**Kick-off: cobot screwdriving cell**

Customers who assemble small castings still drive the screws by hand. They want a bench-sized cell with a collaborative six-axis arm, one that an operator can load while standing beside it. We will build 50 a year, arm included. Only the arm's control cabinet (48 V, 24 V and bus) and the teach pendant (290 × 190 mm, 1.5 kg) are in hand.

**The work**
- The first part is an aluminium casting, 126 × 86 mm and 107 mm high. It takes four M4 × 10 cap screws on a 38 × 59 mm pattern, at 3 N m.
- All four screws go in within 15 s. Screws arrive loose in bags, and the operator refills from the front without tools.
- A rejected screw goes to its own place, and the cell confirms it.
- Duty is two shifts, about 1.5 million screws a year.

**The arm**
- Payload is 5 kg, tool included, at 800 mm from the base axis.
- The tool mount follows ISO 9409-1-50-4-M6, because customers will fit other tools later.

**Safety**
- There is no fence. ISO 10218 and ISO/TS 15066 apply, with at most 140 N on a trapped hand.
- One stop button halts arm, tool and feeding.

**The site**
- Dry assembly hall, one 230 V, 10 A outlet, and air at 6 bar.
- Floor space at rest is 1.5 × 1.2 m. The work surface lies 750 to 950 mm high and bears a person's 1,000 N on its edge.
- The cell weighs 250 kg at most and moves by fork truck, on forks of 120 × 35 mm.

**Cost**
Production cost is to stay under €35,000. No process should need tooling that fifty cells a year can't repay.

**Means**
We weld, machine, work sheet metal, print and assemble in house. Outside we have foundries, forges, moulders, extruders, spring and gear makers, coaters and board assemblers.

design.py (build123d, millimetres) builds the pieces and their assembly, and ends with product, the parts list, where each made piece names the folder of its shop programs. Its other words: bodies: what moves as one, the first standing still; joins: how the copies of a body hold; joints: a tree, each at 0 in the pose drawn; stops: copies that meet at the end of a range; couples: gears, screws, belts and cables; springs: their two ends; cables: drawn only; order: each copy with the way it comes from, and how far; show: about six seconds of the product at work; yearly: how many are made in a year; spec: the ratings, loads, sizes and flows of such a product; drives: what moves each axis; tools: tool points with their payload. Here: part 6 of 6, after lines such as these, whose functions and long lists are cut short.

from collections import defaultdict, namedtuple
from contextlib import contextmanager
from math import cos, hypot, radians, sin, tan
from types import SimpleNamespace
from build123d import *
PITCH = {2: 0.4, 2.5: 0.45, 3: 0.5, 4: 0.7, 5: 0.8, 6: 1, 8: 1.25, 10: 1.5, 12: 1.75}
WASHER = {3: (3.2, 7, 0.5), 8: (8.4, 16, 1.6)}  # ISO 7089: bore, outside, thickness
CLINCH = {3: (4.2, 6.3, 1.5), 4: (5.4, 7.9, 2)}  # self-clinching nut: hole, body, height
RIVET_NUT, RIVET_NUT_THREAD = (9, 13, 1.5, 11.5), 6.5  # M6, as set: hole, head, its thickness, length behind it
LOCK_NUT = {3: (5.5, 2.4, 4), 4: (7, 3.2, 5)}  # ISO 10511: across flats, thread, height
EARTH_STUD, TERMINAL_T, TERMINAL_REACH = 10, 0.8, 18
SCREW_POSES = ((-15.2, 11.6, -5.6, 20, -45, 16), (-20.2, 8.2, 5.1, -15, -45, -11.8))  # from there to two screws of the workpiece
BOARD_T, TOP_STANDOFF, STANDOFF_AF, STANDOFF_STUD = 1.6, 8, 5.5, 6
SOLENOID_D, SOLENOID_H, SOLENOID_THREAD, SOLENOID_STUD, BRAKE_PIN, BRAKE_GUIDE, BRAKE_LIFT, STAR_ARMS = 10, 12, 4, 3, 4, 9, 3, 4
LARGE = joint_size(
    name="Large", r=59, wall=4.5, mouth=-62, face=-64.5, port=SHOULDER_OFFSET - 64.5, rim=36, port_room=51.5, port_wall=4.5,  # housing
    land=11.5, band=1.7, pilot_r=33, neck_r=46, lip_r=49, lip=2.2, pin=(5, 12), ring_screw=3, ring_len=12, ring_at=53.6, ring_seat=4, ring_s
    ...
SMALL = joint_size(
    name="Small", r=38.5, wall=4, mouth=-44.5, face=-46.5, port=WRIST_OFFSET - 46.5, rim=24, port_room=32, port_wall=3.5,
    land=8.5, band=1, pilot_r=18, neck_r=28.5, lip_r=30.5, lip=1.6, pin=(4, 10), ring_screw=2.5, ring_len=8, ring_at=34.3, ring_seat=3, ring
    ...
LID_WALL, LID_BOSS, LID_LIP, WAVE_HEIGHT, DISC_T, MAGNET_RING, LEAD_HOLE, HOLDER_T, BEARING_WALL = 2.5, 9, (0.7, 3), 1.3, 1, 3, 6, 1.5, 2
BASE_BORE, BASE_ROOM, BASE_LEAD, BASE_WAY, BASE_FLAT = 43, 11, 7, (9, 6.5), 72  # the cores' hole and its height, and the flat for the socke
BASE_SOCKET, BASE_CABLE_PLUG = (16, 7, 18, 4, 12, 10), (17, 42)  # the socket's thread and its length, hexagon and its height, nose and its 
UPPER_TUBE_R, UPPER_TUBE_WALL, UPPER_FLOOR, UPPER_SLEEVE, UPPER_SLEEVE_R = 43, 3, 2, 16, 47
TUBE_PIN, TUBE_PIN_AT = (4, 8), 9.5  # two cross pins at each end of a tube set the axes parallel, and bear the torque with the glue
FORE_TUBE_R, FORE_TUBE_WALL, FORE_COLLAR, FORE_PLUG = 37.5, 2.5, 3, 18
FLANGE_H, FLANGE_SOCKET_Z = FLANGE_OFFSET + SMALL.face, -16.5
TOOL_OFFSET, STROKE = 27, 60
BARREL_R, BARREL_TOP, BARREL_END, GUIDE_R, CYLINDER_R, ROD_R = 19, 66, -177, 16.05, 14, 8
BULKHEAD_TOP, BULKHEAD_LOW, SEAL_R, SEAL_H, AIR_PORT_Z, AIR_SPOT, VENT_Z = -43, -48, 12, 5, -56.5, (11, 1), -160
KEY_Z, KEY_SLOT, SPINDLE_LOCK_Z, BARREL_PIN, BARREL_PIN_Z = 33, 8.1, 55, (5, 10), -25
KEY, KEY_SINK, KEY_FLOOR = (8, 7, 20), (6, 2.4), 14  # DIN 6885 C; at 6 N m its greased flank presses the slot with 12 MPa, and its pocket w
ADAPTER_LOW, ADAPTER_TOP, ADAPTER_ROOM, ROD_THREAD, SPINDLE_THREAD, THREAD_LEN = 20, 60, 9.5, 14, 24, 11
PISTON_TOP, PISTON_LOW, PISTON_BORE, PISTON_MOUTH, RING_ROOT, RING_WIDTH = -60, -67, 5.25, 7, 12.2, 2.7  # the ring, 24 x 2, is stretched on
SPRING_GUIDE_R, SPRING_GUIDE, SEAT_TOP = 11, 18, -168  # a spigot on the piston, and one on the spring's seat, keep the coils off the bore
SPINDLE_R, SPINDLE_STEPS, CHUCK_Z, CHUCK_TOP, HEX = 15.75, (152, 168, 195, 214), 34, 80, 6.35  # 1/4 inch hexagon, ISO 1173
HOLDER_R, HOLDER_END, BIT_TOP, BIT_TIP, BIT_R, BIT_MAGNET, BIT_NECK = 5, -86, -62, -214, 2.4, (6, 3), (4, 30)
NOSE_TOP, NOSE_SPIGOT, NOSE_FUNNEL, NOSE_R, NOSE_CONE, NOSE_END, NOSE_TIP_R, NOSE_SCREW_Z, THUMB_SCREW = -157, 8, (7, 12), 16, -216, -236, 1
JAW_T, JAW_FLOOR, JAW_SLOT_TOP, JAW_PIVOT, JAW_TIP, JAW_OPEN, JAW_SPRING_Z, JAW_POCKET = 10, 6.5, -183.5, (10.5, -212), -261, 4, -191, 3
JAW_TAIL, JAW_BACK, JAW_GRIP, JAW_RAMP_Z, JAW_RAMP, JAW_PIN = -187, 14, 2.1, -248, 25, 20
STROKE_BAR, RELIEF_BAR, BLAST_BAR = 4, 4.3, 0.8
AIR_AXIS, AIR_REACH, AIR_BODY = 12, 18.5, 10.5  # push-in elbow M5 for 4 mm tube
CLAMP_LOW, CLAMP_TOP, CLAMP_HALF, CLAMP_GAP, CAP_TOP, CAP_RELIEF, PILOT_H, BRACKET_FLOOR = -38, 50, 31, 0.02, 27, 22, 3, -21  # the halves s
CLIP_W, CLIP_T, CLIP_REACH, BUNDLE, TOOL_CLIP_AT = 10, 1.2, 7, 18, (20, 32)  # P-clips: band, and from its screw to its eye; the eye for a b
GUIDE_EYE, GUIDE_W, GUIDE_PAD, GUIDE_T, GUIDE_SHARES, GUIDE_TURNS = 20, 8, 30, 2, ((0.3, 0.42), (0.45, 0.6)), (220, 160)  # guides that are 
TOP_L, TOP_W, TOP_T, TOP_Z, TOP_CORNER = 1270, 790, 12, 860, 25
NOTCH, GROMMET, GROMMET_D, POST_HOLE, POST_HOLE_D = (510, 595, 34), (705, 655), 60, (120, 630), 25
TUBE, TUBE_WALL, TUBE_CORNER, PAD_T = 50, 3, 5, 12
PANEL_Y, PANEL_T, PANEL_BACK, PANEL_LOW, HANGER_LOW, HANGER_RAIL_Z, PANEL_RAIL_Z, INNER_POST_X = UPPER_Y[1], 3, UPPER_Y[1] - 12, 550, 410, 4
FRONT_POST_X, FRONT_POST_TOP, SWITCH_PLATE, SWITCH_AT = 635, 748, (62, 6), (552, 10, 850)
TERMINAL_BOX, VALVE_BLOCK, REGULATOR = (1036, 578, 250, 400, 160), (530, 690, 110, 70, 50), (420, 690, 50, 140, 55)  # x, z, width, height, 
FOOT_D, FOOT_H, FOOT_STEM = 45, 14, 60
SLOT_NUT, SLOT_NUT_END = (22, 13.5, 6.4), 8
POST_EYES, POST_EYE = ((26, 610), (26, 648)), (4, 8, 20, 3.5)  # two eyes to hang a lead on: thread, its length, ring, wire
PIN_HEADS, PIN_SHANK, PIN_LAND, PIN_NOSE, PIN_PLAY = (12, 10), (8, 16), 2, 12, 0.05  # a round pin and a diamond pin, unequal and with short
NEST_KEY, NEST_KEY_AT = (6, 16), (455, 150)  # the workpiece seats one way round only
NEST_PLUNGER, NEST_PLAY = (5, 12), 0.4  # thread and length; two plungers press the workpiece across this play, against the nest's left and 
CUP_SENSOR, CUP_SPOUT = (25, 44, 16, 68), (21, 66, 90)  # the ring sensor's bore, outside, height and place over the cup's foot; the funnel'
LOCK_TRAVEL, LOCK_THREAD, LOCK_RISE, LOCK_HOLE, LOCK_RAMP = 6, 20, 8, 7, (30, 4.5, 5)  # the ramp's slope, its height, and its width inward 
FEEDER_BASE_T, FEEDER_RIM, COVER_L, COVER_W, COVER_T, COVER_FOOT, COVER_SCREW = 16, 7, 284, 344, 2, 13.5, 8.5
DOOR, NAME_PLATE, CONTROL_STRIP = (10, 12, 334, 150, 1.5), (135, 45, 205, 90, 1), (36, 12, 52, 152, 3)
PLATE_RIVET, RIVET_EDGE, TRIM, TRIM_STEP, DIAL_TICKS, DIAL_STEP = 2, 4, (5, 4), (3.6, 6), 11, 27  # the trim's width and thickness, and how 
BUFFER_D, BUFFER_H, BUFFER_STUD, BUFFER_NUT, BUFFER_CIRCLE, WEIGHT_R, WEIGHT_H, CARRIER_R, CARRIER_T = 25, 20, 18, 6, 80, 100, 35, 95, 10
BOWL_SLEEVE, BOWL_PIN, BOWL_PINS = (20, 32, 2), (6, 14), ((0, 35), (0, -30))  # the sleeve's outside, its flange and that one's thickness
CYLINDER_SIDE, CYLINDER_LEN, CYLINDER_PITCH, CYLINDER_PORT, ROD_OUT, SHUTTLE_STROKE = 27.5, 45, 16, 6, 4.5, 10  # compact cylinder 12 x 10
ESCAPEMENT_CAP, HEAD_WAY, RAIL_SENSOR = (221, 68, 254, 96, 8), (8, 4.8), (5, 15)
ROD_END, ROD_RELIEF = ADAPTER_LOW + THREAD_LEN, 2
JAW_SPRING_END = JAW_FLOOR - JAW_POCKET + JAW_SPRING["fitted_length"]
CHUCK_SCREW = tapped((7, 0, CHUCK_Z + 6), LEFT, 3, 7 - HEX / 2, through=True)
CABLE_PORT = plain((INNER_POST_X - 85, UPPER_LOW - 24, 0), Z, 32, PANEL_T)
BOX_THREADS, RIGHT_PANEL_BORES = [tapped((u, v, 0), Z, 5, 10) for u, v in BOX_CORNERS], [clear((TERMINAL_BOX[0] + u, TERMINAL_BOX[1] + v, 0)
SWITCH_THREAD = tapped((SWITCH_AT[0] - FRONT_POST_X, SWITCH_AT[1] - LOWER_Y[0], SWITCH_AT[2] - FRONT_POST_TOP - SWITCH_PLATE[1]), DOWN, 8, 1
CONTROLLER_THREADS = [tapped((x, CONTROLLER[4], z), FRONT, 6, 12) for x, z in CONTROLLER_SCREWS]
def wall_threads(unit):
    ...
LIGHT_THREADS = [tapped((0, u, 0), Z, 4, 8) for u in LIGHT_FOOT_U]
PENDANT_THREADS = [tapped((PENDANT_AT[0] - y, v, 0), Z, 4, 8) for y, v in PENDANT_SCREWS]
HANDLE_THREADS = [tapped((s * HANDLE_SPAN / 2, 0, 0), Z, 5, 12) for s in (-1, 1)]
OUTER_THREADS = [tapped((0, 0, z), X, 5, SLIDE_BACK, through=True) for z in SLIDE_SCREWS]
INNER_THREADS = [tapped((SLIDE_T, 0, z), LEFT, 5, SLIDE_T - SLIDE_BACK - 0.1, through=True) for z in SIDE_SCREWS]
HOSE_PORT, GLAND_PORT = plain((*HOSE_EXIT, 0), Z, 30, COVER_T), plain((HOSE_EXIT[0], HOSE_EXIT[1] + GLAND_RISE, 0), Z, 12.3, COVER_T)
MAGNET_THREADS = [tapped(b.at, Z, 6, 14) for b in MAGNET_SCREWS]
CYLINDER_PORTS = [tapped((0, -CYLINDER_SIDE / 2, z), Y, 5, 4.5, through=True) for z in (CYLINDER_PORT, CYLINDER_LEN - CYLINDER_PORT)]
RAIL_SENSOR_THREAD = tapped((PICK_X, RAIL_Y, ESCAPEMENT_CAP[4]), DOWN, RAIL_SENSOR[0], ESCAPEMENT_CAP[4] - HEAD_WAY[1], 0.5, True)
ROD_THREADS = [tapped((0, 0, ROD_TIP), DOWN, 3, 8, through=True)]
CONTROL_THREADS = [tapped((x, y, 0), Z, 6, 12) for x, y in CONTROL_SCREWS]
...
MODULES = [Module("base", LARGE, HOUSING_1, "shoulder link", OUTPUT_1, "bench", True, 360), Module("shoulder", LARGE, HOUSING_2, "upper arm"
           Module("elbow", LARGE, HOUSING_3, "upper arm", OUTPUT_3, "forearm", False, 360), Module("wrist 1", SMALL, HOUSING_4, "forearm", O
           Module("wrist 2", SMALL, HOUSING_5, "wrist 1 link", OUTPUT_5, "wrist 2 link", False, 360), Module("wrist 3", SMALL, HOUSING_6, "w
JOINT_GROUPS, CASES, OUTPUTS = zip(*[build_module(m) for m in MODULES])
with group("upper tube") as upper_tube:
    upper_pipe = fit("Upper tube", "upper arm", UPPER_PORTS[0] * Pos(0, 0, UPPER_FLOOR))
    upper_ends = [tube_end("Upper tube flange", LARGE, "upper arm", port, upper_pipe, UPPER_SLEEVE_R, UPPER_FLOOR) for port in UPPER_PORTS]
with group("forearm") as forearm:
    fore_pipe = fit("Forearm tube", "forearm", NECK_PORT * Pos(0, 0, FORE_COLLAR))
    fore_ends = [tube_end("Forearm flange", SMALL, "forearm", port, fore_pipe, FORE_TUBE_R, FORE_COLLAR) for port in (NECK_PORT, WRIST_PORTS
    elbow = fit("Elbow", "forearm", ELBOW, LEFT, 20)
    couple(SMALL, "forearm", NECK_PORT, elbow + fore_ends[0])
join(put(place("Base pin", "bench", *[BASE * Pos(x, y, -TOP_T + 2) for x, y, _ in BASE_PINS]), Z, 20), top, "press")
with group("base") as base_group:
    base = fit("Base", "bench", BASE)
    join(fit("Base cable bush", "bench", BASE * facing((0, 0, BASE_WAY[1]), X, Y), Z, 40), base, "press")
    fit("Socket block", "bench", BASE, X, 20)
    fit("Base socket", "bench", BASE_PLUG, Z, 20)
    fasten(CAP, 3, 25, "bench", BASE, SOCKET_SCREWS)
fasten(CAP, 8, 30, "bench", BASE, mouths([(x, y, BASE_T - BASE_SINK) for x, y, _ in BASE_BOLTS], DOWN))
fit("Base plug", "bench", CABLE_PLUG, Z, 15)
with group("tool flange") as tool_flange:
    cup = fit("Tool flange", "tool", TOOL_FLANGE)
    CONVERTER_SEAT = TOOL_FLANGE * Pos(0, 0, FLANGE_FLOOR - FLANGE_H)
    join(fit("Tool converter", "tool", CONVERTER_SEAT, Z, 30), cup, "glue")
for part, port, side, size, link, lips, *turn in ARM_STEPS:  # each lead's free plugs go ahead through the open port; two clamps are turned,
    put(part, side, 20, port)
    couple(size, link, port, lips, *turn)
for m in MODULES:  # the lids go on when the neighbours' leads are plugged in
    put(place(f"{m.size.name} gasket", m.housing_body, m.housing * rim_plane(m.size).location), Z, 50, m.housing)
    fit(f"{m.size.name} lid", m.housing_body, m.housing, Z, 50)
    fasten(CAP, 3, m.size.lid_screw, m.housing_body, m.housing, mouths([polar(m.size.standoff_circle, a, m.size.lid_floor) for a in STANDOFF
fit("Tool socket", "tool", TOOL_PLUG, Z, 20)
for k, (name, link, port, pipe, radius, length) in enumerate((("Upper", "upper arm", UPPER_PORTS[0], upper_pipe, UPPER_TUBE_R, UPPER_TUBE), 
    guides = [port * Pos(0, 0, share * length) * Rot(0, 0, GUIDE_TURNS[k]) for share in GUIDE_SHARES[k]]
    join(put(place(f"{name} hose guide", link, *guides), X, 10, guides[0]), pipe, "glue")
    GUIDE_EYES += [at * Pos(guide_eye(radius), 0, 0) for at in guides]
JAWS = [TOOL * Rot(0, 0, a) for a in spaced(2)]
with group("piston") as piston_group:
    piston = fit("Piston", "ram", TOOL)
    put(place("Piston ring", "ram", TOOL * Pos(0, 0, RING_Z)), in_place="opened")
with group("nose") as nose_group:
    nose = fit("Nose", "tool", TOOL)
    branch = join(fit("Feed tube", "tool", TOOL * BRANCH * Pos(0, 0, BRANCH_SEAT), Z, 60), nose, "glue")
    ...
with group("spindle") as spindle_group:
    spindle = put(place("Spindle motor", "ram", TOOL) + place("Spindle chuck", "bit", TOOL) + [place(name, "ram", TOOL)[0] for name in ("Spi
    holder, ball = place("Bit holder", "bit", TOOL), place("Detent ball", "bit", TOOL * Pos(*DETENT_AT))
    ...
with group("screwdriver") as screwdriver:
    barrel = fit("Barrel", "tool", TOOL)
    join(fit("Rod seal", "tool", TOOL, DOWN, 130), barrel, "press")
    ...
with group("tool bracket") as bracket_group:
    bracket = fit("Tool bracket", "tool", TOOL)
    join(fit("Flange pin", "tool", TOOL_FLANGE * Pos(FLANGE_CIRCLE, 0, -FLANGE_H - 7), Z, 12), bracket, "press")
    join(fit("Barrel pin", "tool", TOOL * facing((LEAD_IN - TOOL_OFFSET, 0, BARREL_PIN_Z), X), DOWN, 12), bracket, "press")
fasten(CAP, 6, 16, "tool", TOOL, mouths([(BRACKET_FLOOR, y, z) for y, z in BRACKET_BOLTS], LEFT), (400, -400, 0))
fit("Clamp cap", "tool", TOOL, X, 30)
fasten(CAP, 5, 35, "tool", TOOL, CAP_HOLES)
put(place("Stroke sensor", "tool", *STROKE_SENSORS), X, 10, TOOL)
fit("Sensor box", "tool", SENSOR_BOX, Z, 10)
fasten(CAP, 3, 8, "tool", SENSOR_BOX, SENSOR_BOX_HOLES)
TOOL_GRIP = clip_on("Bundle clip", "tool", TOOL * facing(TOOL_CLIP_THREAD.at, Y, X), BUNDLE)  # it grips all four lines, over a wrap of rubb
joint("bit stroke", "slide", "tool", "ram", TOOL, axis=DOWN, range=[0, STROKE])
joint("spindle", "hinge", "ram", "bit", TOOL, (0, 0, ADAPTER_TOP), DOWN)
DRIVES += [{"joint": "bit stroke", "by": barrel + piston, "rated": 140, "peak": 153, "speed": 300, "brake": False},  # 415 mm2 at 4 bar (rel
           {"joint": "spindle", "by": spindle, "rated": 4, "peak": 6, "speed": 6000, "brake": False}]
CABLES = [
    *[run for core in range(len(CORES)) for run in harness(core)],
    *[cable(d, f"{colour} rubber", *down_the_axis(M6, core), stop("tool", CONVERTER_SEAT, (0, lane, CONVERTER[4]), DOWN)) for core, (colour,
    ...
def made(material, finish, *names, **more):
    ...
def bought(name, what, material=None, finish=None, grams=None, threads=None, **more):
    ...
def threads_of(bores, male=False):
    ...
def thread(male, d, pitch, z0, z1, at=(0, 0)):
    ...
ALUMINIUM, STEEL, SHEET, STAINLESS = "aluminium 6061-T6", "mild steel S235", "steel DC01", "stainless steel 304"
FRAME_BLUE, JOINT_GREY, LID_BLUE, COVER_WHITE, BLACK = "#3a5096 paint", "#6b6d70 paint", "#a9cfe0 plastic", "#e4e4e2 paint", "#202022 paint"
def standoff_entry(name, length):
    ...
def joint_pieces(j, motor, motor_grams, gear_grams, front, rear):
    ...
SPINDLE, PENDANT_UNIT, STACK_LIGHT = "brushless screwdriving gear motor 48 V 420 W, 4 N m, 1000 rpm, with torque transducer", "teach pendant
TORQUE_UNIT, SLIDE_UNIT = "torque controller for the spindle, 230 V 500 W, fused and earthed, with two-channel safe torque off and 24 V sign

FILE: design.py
PLUNGER, PIANO_HINGE, CYLINDER = "index plunger M12x1.5, pin 6, travel 6, no rest position", "piano hinge 40 x 1.2, 300 long, stainless, plain holes every 60", "compact air cylinder, bore 12, stroke 10, double acting, 6 bar"
SOLENOID = f"pin brake solenoid, {SOLENOID_D} mm, hardened pin {BRAKE_PIN}, stroke {BRAKE_LIFT}, 48 V 2 W, spring applied"
PLAIN_SOLENOID = f"{SOLENOID}, plain tubular body"
BIT_HOLDER = f"bit holder 1/4 inch, {CHUCK_Z + 12 - HOLDER_END} long, with ball and spring band, holds 60 N"
PIECES = {
    **joint_pieces(LARGE, "frameless motor 85 x 13, 48 V, 1.4 N m, 9.2 A", (164, 168, 120), (680, 560, 160), (6805, 22), (6806, 24)),
    **joint_pieces(SMALL, "frameless motor 50 x 8, 48 V, 0.25 N m, 3.4 A", (40, 43, 33), (220, 190, 40), (6802, 7), (6803, 8)),
    **standoff_entry("Lid standoff", TOP_STANDOFF), **bought("Lead grommet", f"push-in grommet {LEAD_HOLE} x 3, silicone", "silicone", "black rubber", 0.1),
    **bought("Brake solenoid", SOLENOID, "steel", "zinc steel", 7, thread(True, SOLENOID_THREAD, 0.5, 0, -SOLENOID_STUD)), **bought("Brake pin", SOLENOID, "steel", "bright steel", 0.9),
    **bought("Large brake solenoid", PLAIN_SOLENOID, "steel", "zinc steel", 7), **bought("Large brake pin", PLAIN_SOLENOID, "steel", "bright steel", 0.9),
    **bought("Brake bush", f"rubber bush {SOLENOID_D} x {SOLENOID_D + 2 * LARGE.cushion} x {SOLENOID_H}, NBR, 90 Shore A", "rubber NBR", "black rubber", 1.1),
    **made(ALUMINIUM, "aluminium", "Base", "Socket block", "Upper tube", "Upper tube flange", "Forearm tube", "Forearm flange", "Tool flange", "Tool bracket", "Clamp cap"),
    **made("aluminium A356", JOINT_GREY, "Elbow", inside="aluminium"),
    **bought("Base cable bush", f"silicone sleeving for a {BASE_WAY[0]} mm hole, cut to length", "silicone", "black rubber", 0.9),
    **bought("Base socket", "circular panel socket M12 hybrid, keyed, two power contacts 63 V 12 A and a screened pair, thread M16x1.5, with leads", "brass", "nickel", 22,
             thread(True, BASE_SOCKET[0], 1.5, 0, -BASE_SOCKET[1]) + thread(True, BASE_SOCKET[4], 1, BASE_SOCKET[3], BASE_SOCKET[3] + BASE_SOCKET[5])),
    **bought("Base plug", "cable plug M12 hybrid, keyed, two power contacts 63 V 12 A and a screened pair, moulded on its lead", "brass", "black plastic", 20, thread(False, BASE_SOCKET[4], 1, 0, BASE_SOCKET[5] + 1)),
    **bought("Tube pin", "ISO2338 {}x{}".format(*TUBE_PIN)),
    **bought("Tool socket", "circular panel socket M8, 8 poles, 24 V 1.5 A, keyed", "brass", "nickel", 6, thread(True, 8, 1, 0, -5)),
    **bought("Tool converter", "potted DC converter module, 48 V to 24 V, 15 W", "plastic", "black plastic", 8),
    **bought("Base pin", "ISO2338 8x16"), **bought("Flange pin", "ISO2338 6x14"), **bought("Jaw pin", f"ISO2338 3x{JAW_PIN}"),
    # screwdriver
    **made(ALUMINIUM, BLACK, "Barrel", inside="aluminium"), **made("alloy steel 42CrMo4", "blackened steel", "Nose", "Jaw"), **made(STAINLESS, "stainless steel", "Feed tube"),
    **made("stainless steel 303", "stainless steel", "Piston", threads=thread(True, ROD_THREAD, 1, ROD_END, ADAPTER_LOW + ROD_RELIEF)),
    **made("phosphor bronze", "bronze", "Spindle adapter", threads=thread(False, ROD_THREAD, 1, ADAPTER_LOW, ROD_END) + thread(False, SPINDLE_THREAD, 1, ADAPTER_TOP, ADAPTER_TOP - THREAD_LEN)),
    **made("spring steel", "bright steel", "Return spring", "Jaw spring"), **made("rubber NBR", "black rubber", "Ram bumper"),
    **bought("Ram key", "parallel key with a hole for its screw, DIN 6885 C {} x {} x {}".format(*KEY), "steel", "bright steel", 7),
    **bought("Spindle motor", SPINDLE, "steel", "#77787a paint", 620, thread(True, SPINDLE_THREAD, 1, ADAPTER_TOP, ADAPTER_TOP - THREAD_LEN)),
    **bought("Spindle chuck", SPINDLE, "steel", "bright steel", 30, threads_of([CHUCK_SCREW])), **bought("Spindle neck", SPINDLE, "plastic", "black plastic", 25),
    **bought("Spindle collar", SPINDLE, "plastic", "#f0dc5a plastic", 35), **bought("Spindle plug", SPINDLE, "plastic", "black plastic", 20),
    **bought("Bit holder", BIT_HOLDER, "steel", "bright steel", 60), **bought("Detent ball", BIT_HOLDER, "steel", "bright steel", 0.06),
    **bought("Detent band", BIT_HOLDER, "spring steel", "blackened steel", 0.5, flexible=True),
    **bought("Bit magnet", "MAGNET 6x3"), **bought("Bit", "power bit 1/4 inch, ISO 1173 E 6.3, hexagon 3, 152 long, with a thin neck", "steel", "blackened steel", 25),
    **made("stainless steel 303", "stainless steel", "Spring seat"), **bought("Barrel pin", "ISO2338 {}x{}".format(*BARREL_PIN)),
    **bought("Thumb screw", "knurled thumb screw, low type, DIN 653 M{}x{}".format(*THUMB_SCREW), "steel", "blackened steel", 7, thread(True, THUMB_SCREW[0], PITCH[THUMB_SCREW[0]], 0, -THUMB_SCREW[1])),
    **bought("Bundle clip", f"P-clip {BUNDLE} mm, for M4, nylon", "plastic", "black plastic", BUNDLE / 10),
    **{k: v for name, r in (("Upper", UPPER_TUBE_R), ("Forearm", FORE_TUBE_R))
       for k, v in bought(f"{name} hose guide", f"self-adhesive hose guide for a tube of {2 * r:g}, eye {GUIDE_EYE}, nylon", "plastic", "#c8cacc plastic", 3).items()},
    **bought("Piston ring", "ORING 24x2"), **bought("Rod seal", "rod seal 16 x 24 x 5, polyurethane", "rubber", "blue rubber", 1.5),
    **bought("Air elbow", "push-in elbow M5, for 4 mm tube", "brass", "black plastic", 4, thread(True, 5, PITCH[5], 0, -4)),
    **bought("Stroke sensor", "inductive proximity switch M8, 24 V, PNP", "brass", "nickel", 8, thread(True, 8, 1, 0, CAP_RELIEF - CAP_TOP)),
    **bought("Hose union", "clamp-on union for 10 mm feed hose, full bore", "plastic", "black plastic", 5),
    **bought("Ring sensor", "inductive ring sensor, bore 15, 24 V, PNP, clamp-on", "plastic", "black plastic", 6),
    **bought("Sensor box", "sensor distribution box, three inputs, 24 V", "plastic", "#8c8e90 plastic", 25),
    # bench
    **made(STEEL, FRAME_BLUE, "Leg", "Side rail", "Upper rail", "Front rail", "Back rail", "Hanger", "Hanger rail", "Inner post", "Side post", "Panel rail", "Front post", "Fork pocket",
           "Foot pad", "Top pad", "Robot pad", "Pad rib", "Anchor lug", "Left panel", "Right panel", "Controller plate"),
    **made(ALUMINIUM, "aluminium", "Top", "Switch plate", "Foot bar", "Head plate", "Joining plate", "Pendant plate", "Fixture base", "Near block", "Far block", "Tray"),
    **bought("Levelling foot", "levelling foot 45, M12 x 60, steel", "steel", "brass", 130, thread(True, 12, PITCH[12], FOOT_H + FOOT_STEM, FOOT_H + 8)), **bought("Lock nut", "ISO4035 M12"),
    **{f"Washer M{d}": {"bought": f"ISO7089 M{d}"} for d in WASHER}, **{f"Lock nut M{d}": {"bought": f"ISO10511 M{d}"} for d in LOCK_NUT}, **{f"Clinch nut M{d}": {"bought": f"CLINCH M{d}"} for d in CLINCH},
    **bought("Rivet nut", "blind rivet nut M6, flat head, for 3 mm wall, steel, as set", "zinc steel", "zinc steel", 4.7, thread(False, 6, 1, RIVET_NUT_THREAD - RIVET_NUT[3], -RIVET_NUT[3])),
    **bought("Earth stud", f"STUD M4x{EARTH_STUD}"), **bought("Ring terminal", "crimp ring terminal M4, 1.5 mm2, for protective earth", "copper", "tin", 0.8),
    **bought("Terminal box", "terminal box {} x {} x {}, polyester, three DIN rails, ".format(*TERMINAL_BOX[2:]) + "with mains inlet 230 V, main switch, 6 A breaker with RCD, earth rail, a 10 A electronic fuse for 48 V "
             "and a 2 A fuse for 24 V, signal terminals, safety relay with four instant and two delayed contacts, contactors for arm and feeder, a socket for the arm's control box, and glands",
             "plastic", "light grey plastic", 6500, threads_of(BOX_THREADS)),
    **bought("Valve block", f"valve block 6 bar, one 5/2 and two 3/2 solenoid valves 24 V 1 W, with throttles, a sealed {STROKE_BAR} bar regulator with a {RELIEF_BAR} bar relief valve for the bit stroke, "
             f"and a {BLAST_BAR} bar regulator for the blast", "aluminium", "aluminium", 560, threads_of(wall_threads(VALVE_BLOCK))),
    **bought("Filter regulator", "filter regulator G1/4, 6 bar, with hose coupler and a dump valve 24 V 2 W that vents without power", "aluminium", "light grey plastic", 400, threads_of(wall_threads(REGULATOR))),
    **bought("Controller case", TORQUE_UNIT, "steel", "#2c2c2e paint", 9000, threads_of(CONTROLLER_THREADS)), **bought("Controller fascia", TORQUE_UNIT, "plastic", "#707274 plastic", 600),
    **bought("Controller display", TORQUE_UNIT, "glass", "white plastic", 30),
    **bought("Switch arm", "two-ball swivel arm, M8", "aluminium", BLACK, 320, thread(True, 8, PITCH[8], 0, -SWITCH_PLATE[1] - PAD_T) + threads_of([SWITCH_THREAD])),
    **bought("Start button", "optical touch button, 24 V, PNP", "plastic", "black plastic", 110, thread(True, 8, PITCH[8], 0, -10)),
    **bought("Large grommet", f"rubber grommet {GROMMET_D} x {TOP_T}", "rubber EPDM", "#55575a plastic", 8), **bought("Small grommet", f"rubber grommet {POST_HOLE_D} x {TOP_T}", "rubber EPDM", "#b4b6b8 plastic", 3),
    **bought("Panel grommet", f"rubber grommet {CABLE_PORT.d} x {PANEL_T}", "rubber EPDM", "black rubber", 2), **bought("Feeder grommet", f"rubber grommet {HOSE_PORT.d} x {COVER_T}", "rubber EPDM", "black rubber", 2),
    # post
    **made("aluminium 6063-T6", "aluminium", "Post upright"), **made(STEEL, "zinc steel", "Grid wire", "Cross wire"), **made("aluminium 5052-H32", "aluminium", "Light bracket"),
    **{k: v for d in (5, 6) for k, v in bought(f"Slot nut M{d}", f"T-slot nut for profile, slot 8, M{d}, steel", "mild steel", "zinc steel", 14, thread(False, d, PITCH[d], 1.2, -SLOT_NUT[2])).items()},
    **bought("Post eye", "eye screw M{} x {}, ring {}, stainless".format(*POST_EYE), "stainless steel", "stainless steel", 6, thread(True, POST_EYE[0], PITCH[POST_EYE[0]], 0, -POST_EYE[1])),
    **bought("Light base", STACK_LIGHT, "plastic", "#9a9c9e plastic", 60, threads_of(LIGHT_THREADS)), **bought("Green light", STACK_LIGHT, "plastic", "#5cf08c plastic", 40),
    **bought("Amber light", STACK_LIGHT, "plastic", "#d0a038 plastic", 35), **bought("Red light", STACK_LIGHT, "plastic", "#b0483c plastic", 30),
    **bought("Pendant case", PENDANT_UNIT, "aluminium", "#c4ccd2 paint", 1150, threads_of(PENDANT_THREADS)), **bought("Pendant screen", PENDANT_UNIT, "glass", "white plastic", 320),
    **bought("Stop button", PENDANT_UNIT, "plastic", "#c0281e plastic", 30),
    # fixture
    **made(ALUMINIUM, BLACK, "Pallet"), **made("acetal (POM)", "black plastic", "Nest"), **made("PA12", "#3c56a0 plastic", "Reject cup", "Reject funnel"),
    **bought("Handle", "bridge handle 80, M5", "aluminium", "aluminium", 38, threads_of(HANDLE_THREADS)),
    **{k: v for name, kind, d in zip(("Pallet pin", "Diamond pin"), ("round", "diamond"), PIN_HEADS)
       for k, v in bought(name, f"locating pin, {kind}, tapered nose, head {d}, land {PIN_LAND}, press-fit shank {PIN_SHANK[0]}, hardened and ground", "steel", "bright steel", d + 1).items()},
    **bought("Nest key", "ISO2338 {}x{}".format(*NEST_KEY)),
    **bought("Nest plunger", "spring plunger M{} x {}, with ball, hexagon socket and thread lock, stroke 0.9, 15 N".format(*NEST_PLUNGER), "steel", "zinc steel", 1.3,
             thread(True, NEST_PLUNGER[0], PITCH[NEST_PLUNGER[0]], -NEST_PLAY / 2, -NEST_PLAY / 2 - NEST_PLUNGER[1])),
    **bought("Cup sensor", "inductive ring sensor, bore {}, outside {}, {} high, 24 V, PNP, clamp-on".format(*CUP_SENSOR[:3]), "plastic", "black plastic", 30),
    **bought("Workpiece", "the customer's casting with its cover", "aluminium", "#2a78c0 paint", 1400, prop=True),
    # tray and feeder
    **made(STEEL, BLACK, "Tray track", "Tray side"), **made(ALUMINIUM, "#24407c paint", "Feeder base"),
    **bought("Outer slide member", SLIDE_UNIT, "zinc steel", "blackened steel", 450, threads_of(OUTER_THREADS)), **bought("Inner slide member", SLIDE_UNIT, "zinc steel", "blackened steel", 275, threads_of(INNER_THREADS)),
    **bought("Lock body", PLUNGER, "zinc steel", "zinc steel", 16, thread(True, 12, 1.5, 0, -LOCK_THREAD)), **bought("Lock pin", PLUNGER, "steel", "#e6d878 plastic", 18),
    **bought("Fine nut M12", "ISO4035 M12x1.5"), **bought("Panel nut", "ISO4035 M10x0.75"), **bought("Cable gland", "GLAND M12"),
    **made(SHEET, COVER_WHITE, "Feeder hood", "Feeder end wall", "Feeder front", "Feeder rear", "Feeder door"), **made("brass C260", "brass", "Name plate"),
    **made(ALUMINIUM, "aluminium", "Control strip", "Rail post"), **made("acrylic", "#b08c58 plastic", "Feeder lid", "Lid cheek"), **made("PA12", "light grey plastic", "Bowl"),
    **made(STEEL, "blackened steel", "Counterweight", "Bowl carrier", "Spring block", "Leaf clamp"), **made("spring steel", "blackened steel", "Leaf spring"),
    **made("steel C45", "bright steel", "Feed rail", "Escapement cap"), **made("brass C360", "brass", "Shuttle"), **made("stainless steel 303", "stainless steel", "Bowl sleeve"),
    **bought("Bowl pin", "ISO2338 {}x{}".format(*BOWL_PIN)),
    **bought("Rail sensor", "inductive proximity switch M5, short body, 24 V, PNP", "stainless steel", "stainless steel", 3, thread(True, RAIL_SENSOR[0], 0.5, 0, -RAIL_SENSOR_THREAD.thread)),
    **bought("Fixed hinge leaf", PIANO_HINGE, "stainless steel", "stainless steel", 70), **bought("Moving hinge leaf", PIANO_HINGE, "stainless steel", "stainless steel", 60),
    **bought("Speed knob", "panel potentiometer 10k with knob, M10 bush", "plastic", "black plastic", 20, thread(True, 10, 0.75, 0, -10)),
    **bought("Pilot lamp", "panel indicator lamp 10 mm, short body, LED, 24 V DC, red", "plastic", "#c0281e plastic", 4, thread(True, 10, 0.75, 0, -10)),

    **bought("Edge trim", "self-adhesive rubber strip {} x {}, cut to length".format(*TRIM), "rubber EPDM", "black rubber", 4),
    **bought("Plate rivet", f"RIVET {PLATE_RIVET}x{NAME_PLATE[4] + DOOR[4]}"),
    **bought("Feeder socket", "circular panel socket M10, 4 poles", "plastic", "black plastic", 8, thread(True, 10, 0.75, 0, -8)),
    **bought("Buffer", f"rubber-metal buffer {BUFFER_D} x {BUFFER_H}, M6 stud {BUFFER_STUD} long and M6 thread {BUFFER_NUT} deep", "rubber NR", "black rubber", 28, thread(True, 6, 1, BUFFER_H, BUFFER_H + BUFFER_STUD) + thread(False, 6, 1, 0, BUFFER_NUT)),
    **bought("Feeder magnet", "vibrator magnet 230 V 60 VA, potted, earthed core", "steel", "black plastic", 1150, threads_of(MAGNET_THREADS)),
    **bought("Armature", "laminated armature for a vibrator magnet, M10", "steel", "dark steel", 250, threads_of(ARMATURE_THREAD)),
    **bought("Feeder control", "vibratory feeder controller 230 V 2 A, fused, enclosed, with cord grips and earth terminals", "plastic", "dark grey plastic", 450, threads_of(CONTROL_THREADS)),
    **bought("Escapement cylinder", CYLINDER, "aluminium", "aluminium", 72, threads_of(CYLINDER_PORTS)), **bought("Escapement rod", CYLINDER, "steel", "bright steel", 10, threads_of(ROD_THREADS)),
    **{name: {"bought": standard} for name, standard in SCREWS.items()},
}

product = {
    "name": "Cobot screwdriving cell",
    "yearly": 50,
    "pieces": PIECES,
    "bodies": dict(BODIES),
    "joins": JOINS,  # the threads in the joints, the screwdriver and the feeder's drive also get thread locker, which isn't listed
    "joints": JOINTS,
    "couples": COUPLES,
    "drives": DRIVES,
    "tools": [{"on": "Tool flange-1", "at": point(TOOL_FLANGE, (0, 0, -FLANGE_H)), "payload_kg": 5}],  # the screwdriver's 2.8 kg count toward it
    "stops": [{"joint": "bit stroke", "at": at, "between": [*key, bumper]} for at, bumper in zip((0, STROKE), bumpers)] + [{"joint": f"jaw {k}", "at": JAW_OPEN, "between": [f"Jaw-{k}", *nose]} for k in (1, 2)],
    "springs": [{"copy": "Return spring-1", "from": ["tool", point(TOOL, (0, 0, SEAT_TOP))], "to": ["ram", point(TOOL, (0, 0, PISTON_LOW))]},
                *[{"copy": f"Jaw spring-{k}", "from": ["tool", point(at, (0, JAW_FLOOR - JAW_POCKET, JAW_SPRING_Z))], "to": [f"jaw {k}", point(at, (0, JAW_SPRING_END, JAW_SPRING_Z))]} for k, at in enumerate(JAWS, 1)]],
    # Mains: 230 V comes in at the terminal box, through its main switch, breaker and RCD, to the torque controller and, by a contactor, to the feeder control; each has its own fuse.
    # Earth: from the box's rail to a stud on the frame, and in the mains leads to both units; from the feeder control to the cover's stud, the feeder base and the magnet's core.
    # The arm's control box (a cabinet of its own, left out) gives 48 V (4 A in work, limited to 13 A) and 24 V 2 A to the terminal box, and reads and drives the signal terminals there.
    # 48 V and the RS-485 pair: terminal box (10 A electronic fuse, which passes 13 A for a second), base lead, keyed plug and socket at the base (12 A), then from board to board through each hollow shaft,
    # which lets them twist. The 48 V cores are 1.5 mm2 in keyed XT30 plugs (15 A) as far as the elbow, and AWG 16 in keyed, latching JST VH plugs (10 A) beyond it, where the wrists take 7 A at most.
    # Each drive board: a three-phase bridge for its motor (three leads; 20 A peak in large joints, 6 A in small ones, stepped down from the rail by the bridge), a switch for its brake solenoid (two leads),
    # and both encoder readers; it makes its own 12 V and 3.3 V, reads each phase's shunt by an amplifier, and has a TVS array at both bus sockets.
    # Tool socket: 48 V from the last board to the converter in the tool flange, which gives the socket 24 V 0.6 A; the screwdriver doesn't use it.
    # Sensor box: it takes both stroke sensors and the ring sensor; their 24 V and their three signals run in one 5-core lead along the arm to the terminal box.
    # Torque controller: three leads from the terminal box: mains, an 8-core signal lead (24 V; start, reset, ready, torque passed, torque failed), and a 4-core lead for its two safe torque off channels.
    # Spindle: 48 V 10 A from the torque controller, by its own cable along the arm. Bowl magnet: 230 V from the feeder control, which also gives its pilot lamp 24 V.
    # 24 V from the terminal box, each by its own lead with its signals: valve block, dump valve, rail sensor, stack light, start button, cup sensor and pendant.
    # The shuttle goes only when the rail sensor sees a screw; the bowl is switched off when one has waited there for some seconds.
    # Air: regulator, valve block, and from there one hose to the bit stroke (4 bar), two to the shuttle's cylinder, and one to the feed rail, whose blast drives the screw up the feed hose into the jaws.
    # The pendant's stop button opens both channels of the safety relay. Its four instant contacts open both safe torque off channels, which leaves the spindle without current,
    # drop the feeder's contactor, and take the 24 V off the dump valve, which vents the valve block.
    # The drives brake the arm, and after 0.5 s the relay cuts the 48 V, so that the brakes fall in.
    "cables": CABLES,
    "order": ORDER,
    "show": [*[step for k, angles in enumerate(SCREW_POSES, 1) for step in (
        {"move": {**{m.name: a for m, a in zip(MODULES, angles)}, "shuttle": SHUTTLE_STROKE}, "seconds": 1.2},
        {"move": {"spindle": 1800 * k - 1440, "shuttle": 0}, "seconds": 0.2},  # the bit turns before it meets the screw
        {"move": {"bit stroke": STROKE, "spindle": 1800 * k, "jaw 1": JAW_OPEN, "jaw 2": JAW_OPEN}, "seconds": 0.7},
        {"move": {"bit stroke": 0, "jaw 1": 0, "jaw 2": 0}, "seconds": 0.3})], {"move": {m.name: 0 for m in MODULES}, "seconds": 1.2}],
    "spec": {"grams": 220000,
             "volts": 230, "watts": 560,  # torque controller and feeder; the arm's 200 W come from its control box
             "flows": [{"of": "air", "bar": STROKE_BAR, "in": point(AIR_ELBOW, (AIR_REACH - 1, 0, AIR_AXIS)), "out": point(TOOL, (0, (ROD_R + CYLINDER_R) / 2, AIR_PORT_Z)), "bore": 2.5},
                       {"of": "air", "bar": BLAST_BAR, "in": point(BLAST_ELBOW, (AIR_REACH - 1, 0, AIR_AXIS)), "out": point(DROP_END, (0, 0, 1)), "bore": 2.5}]},
}
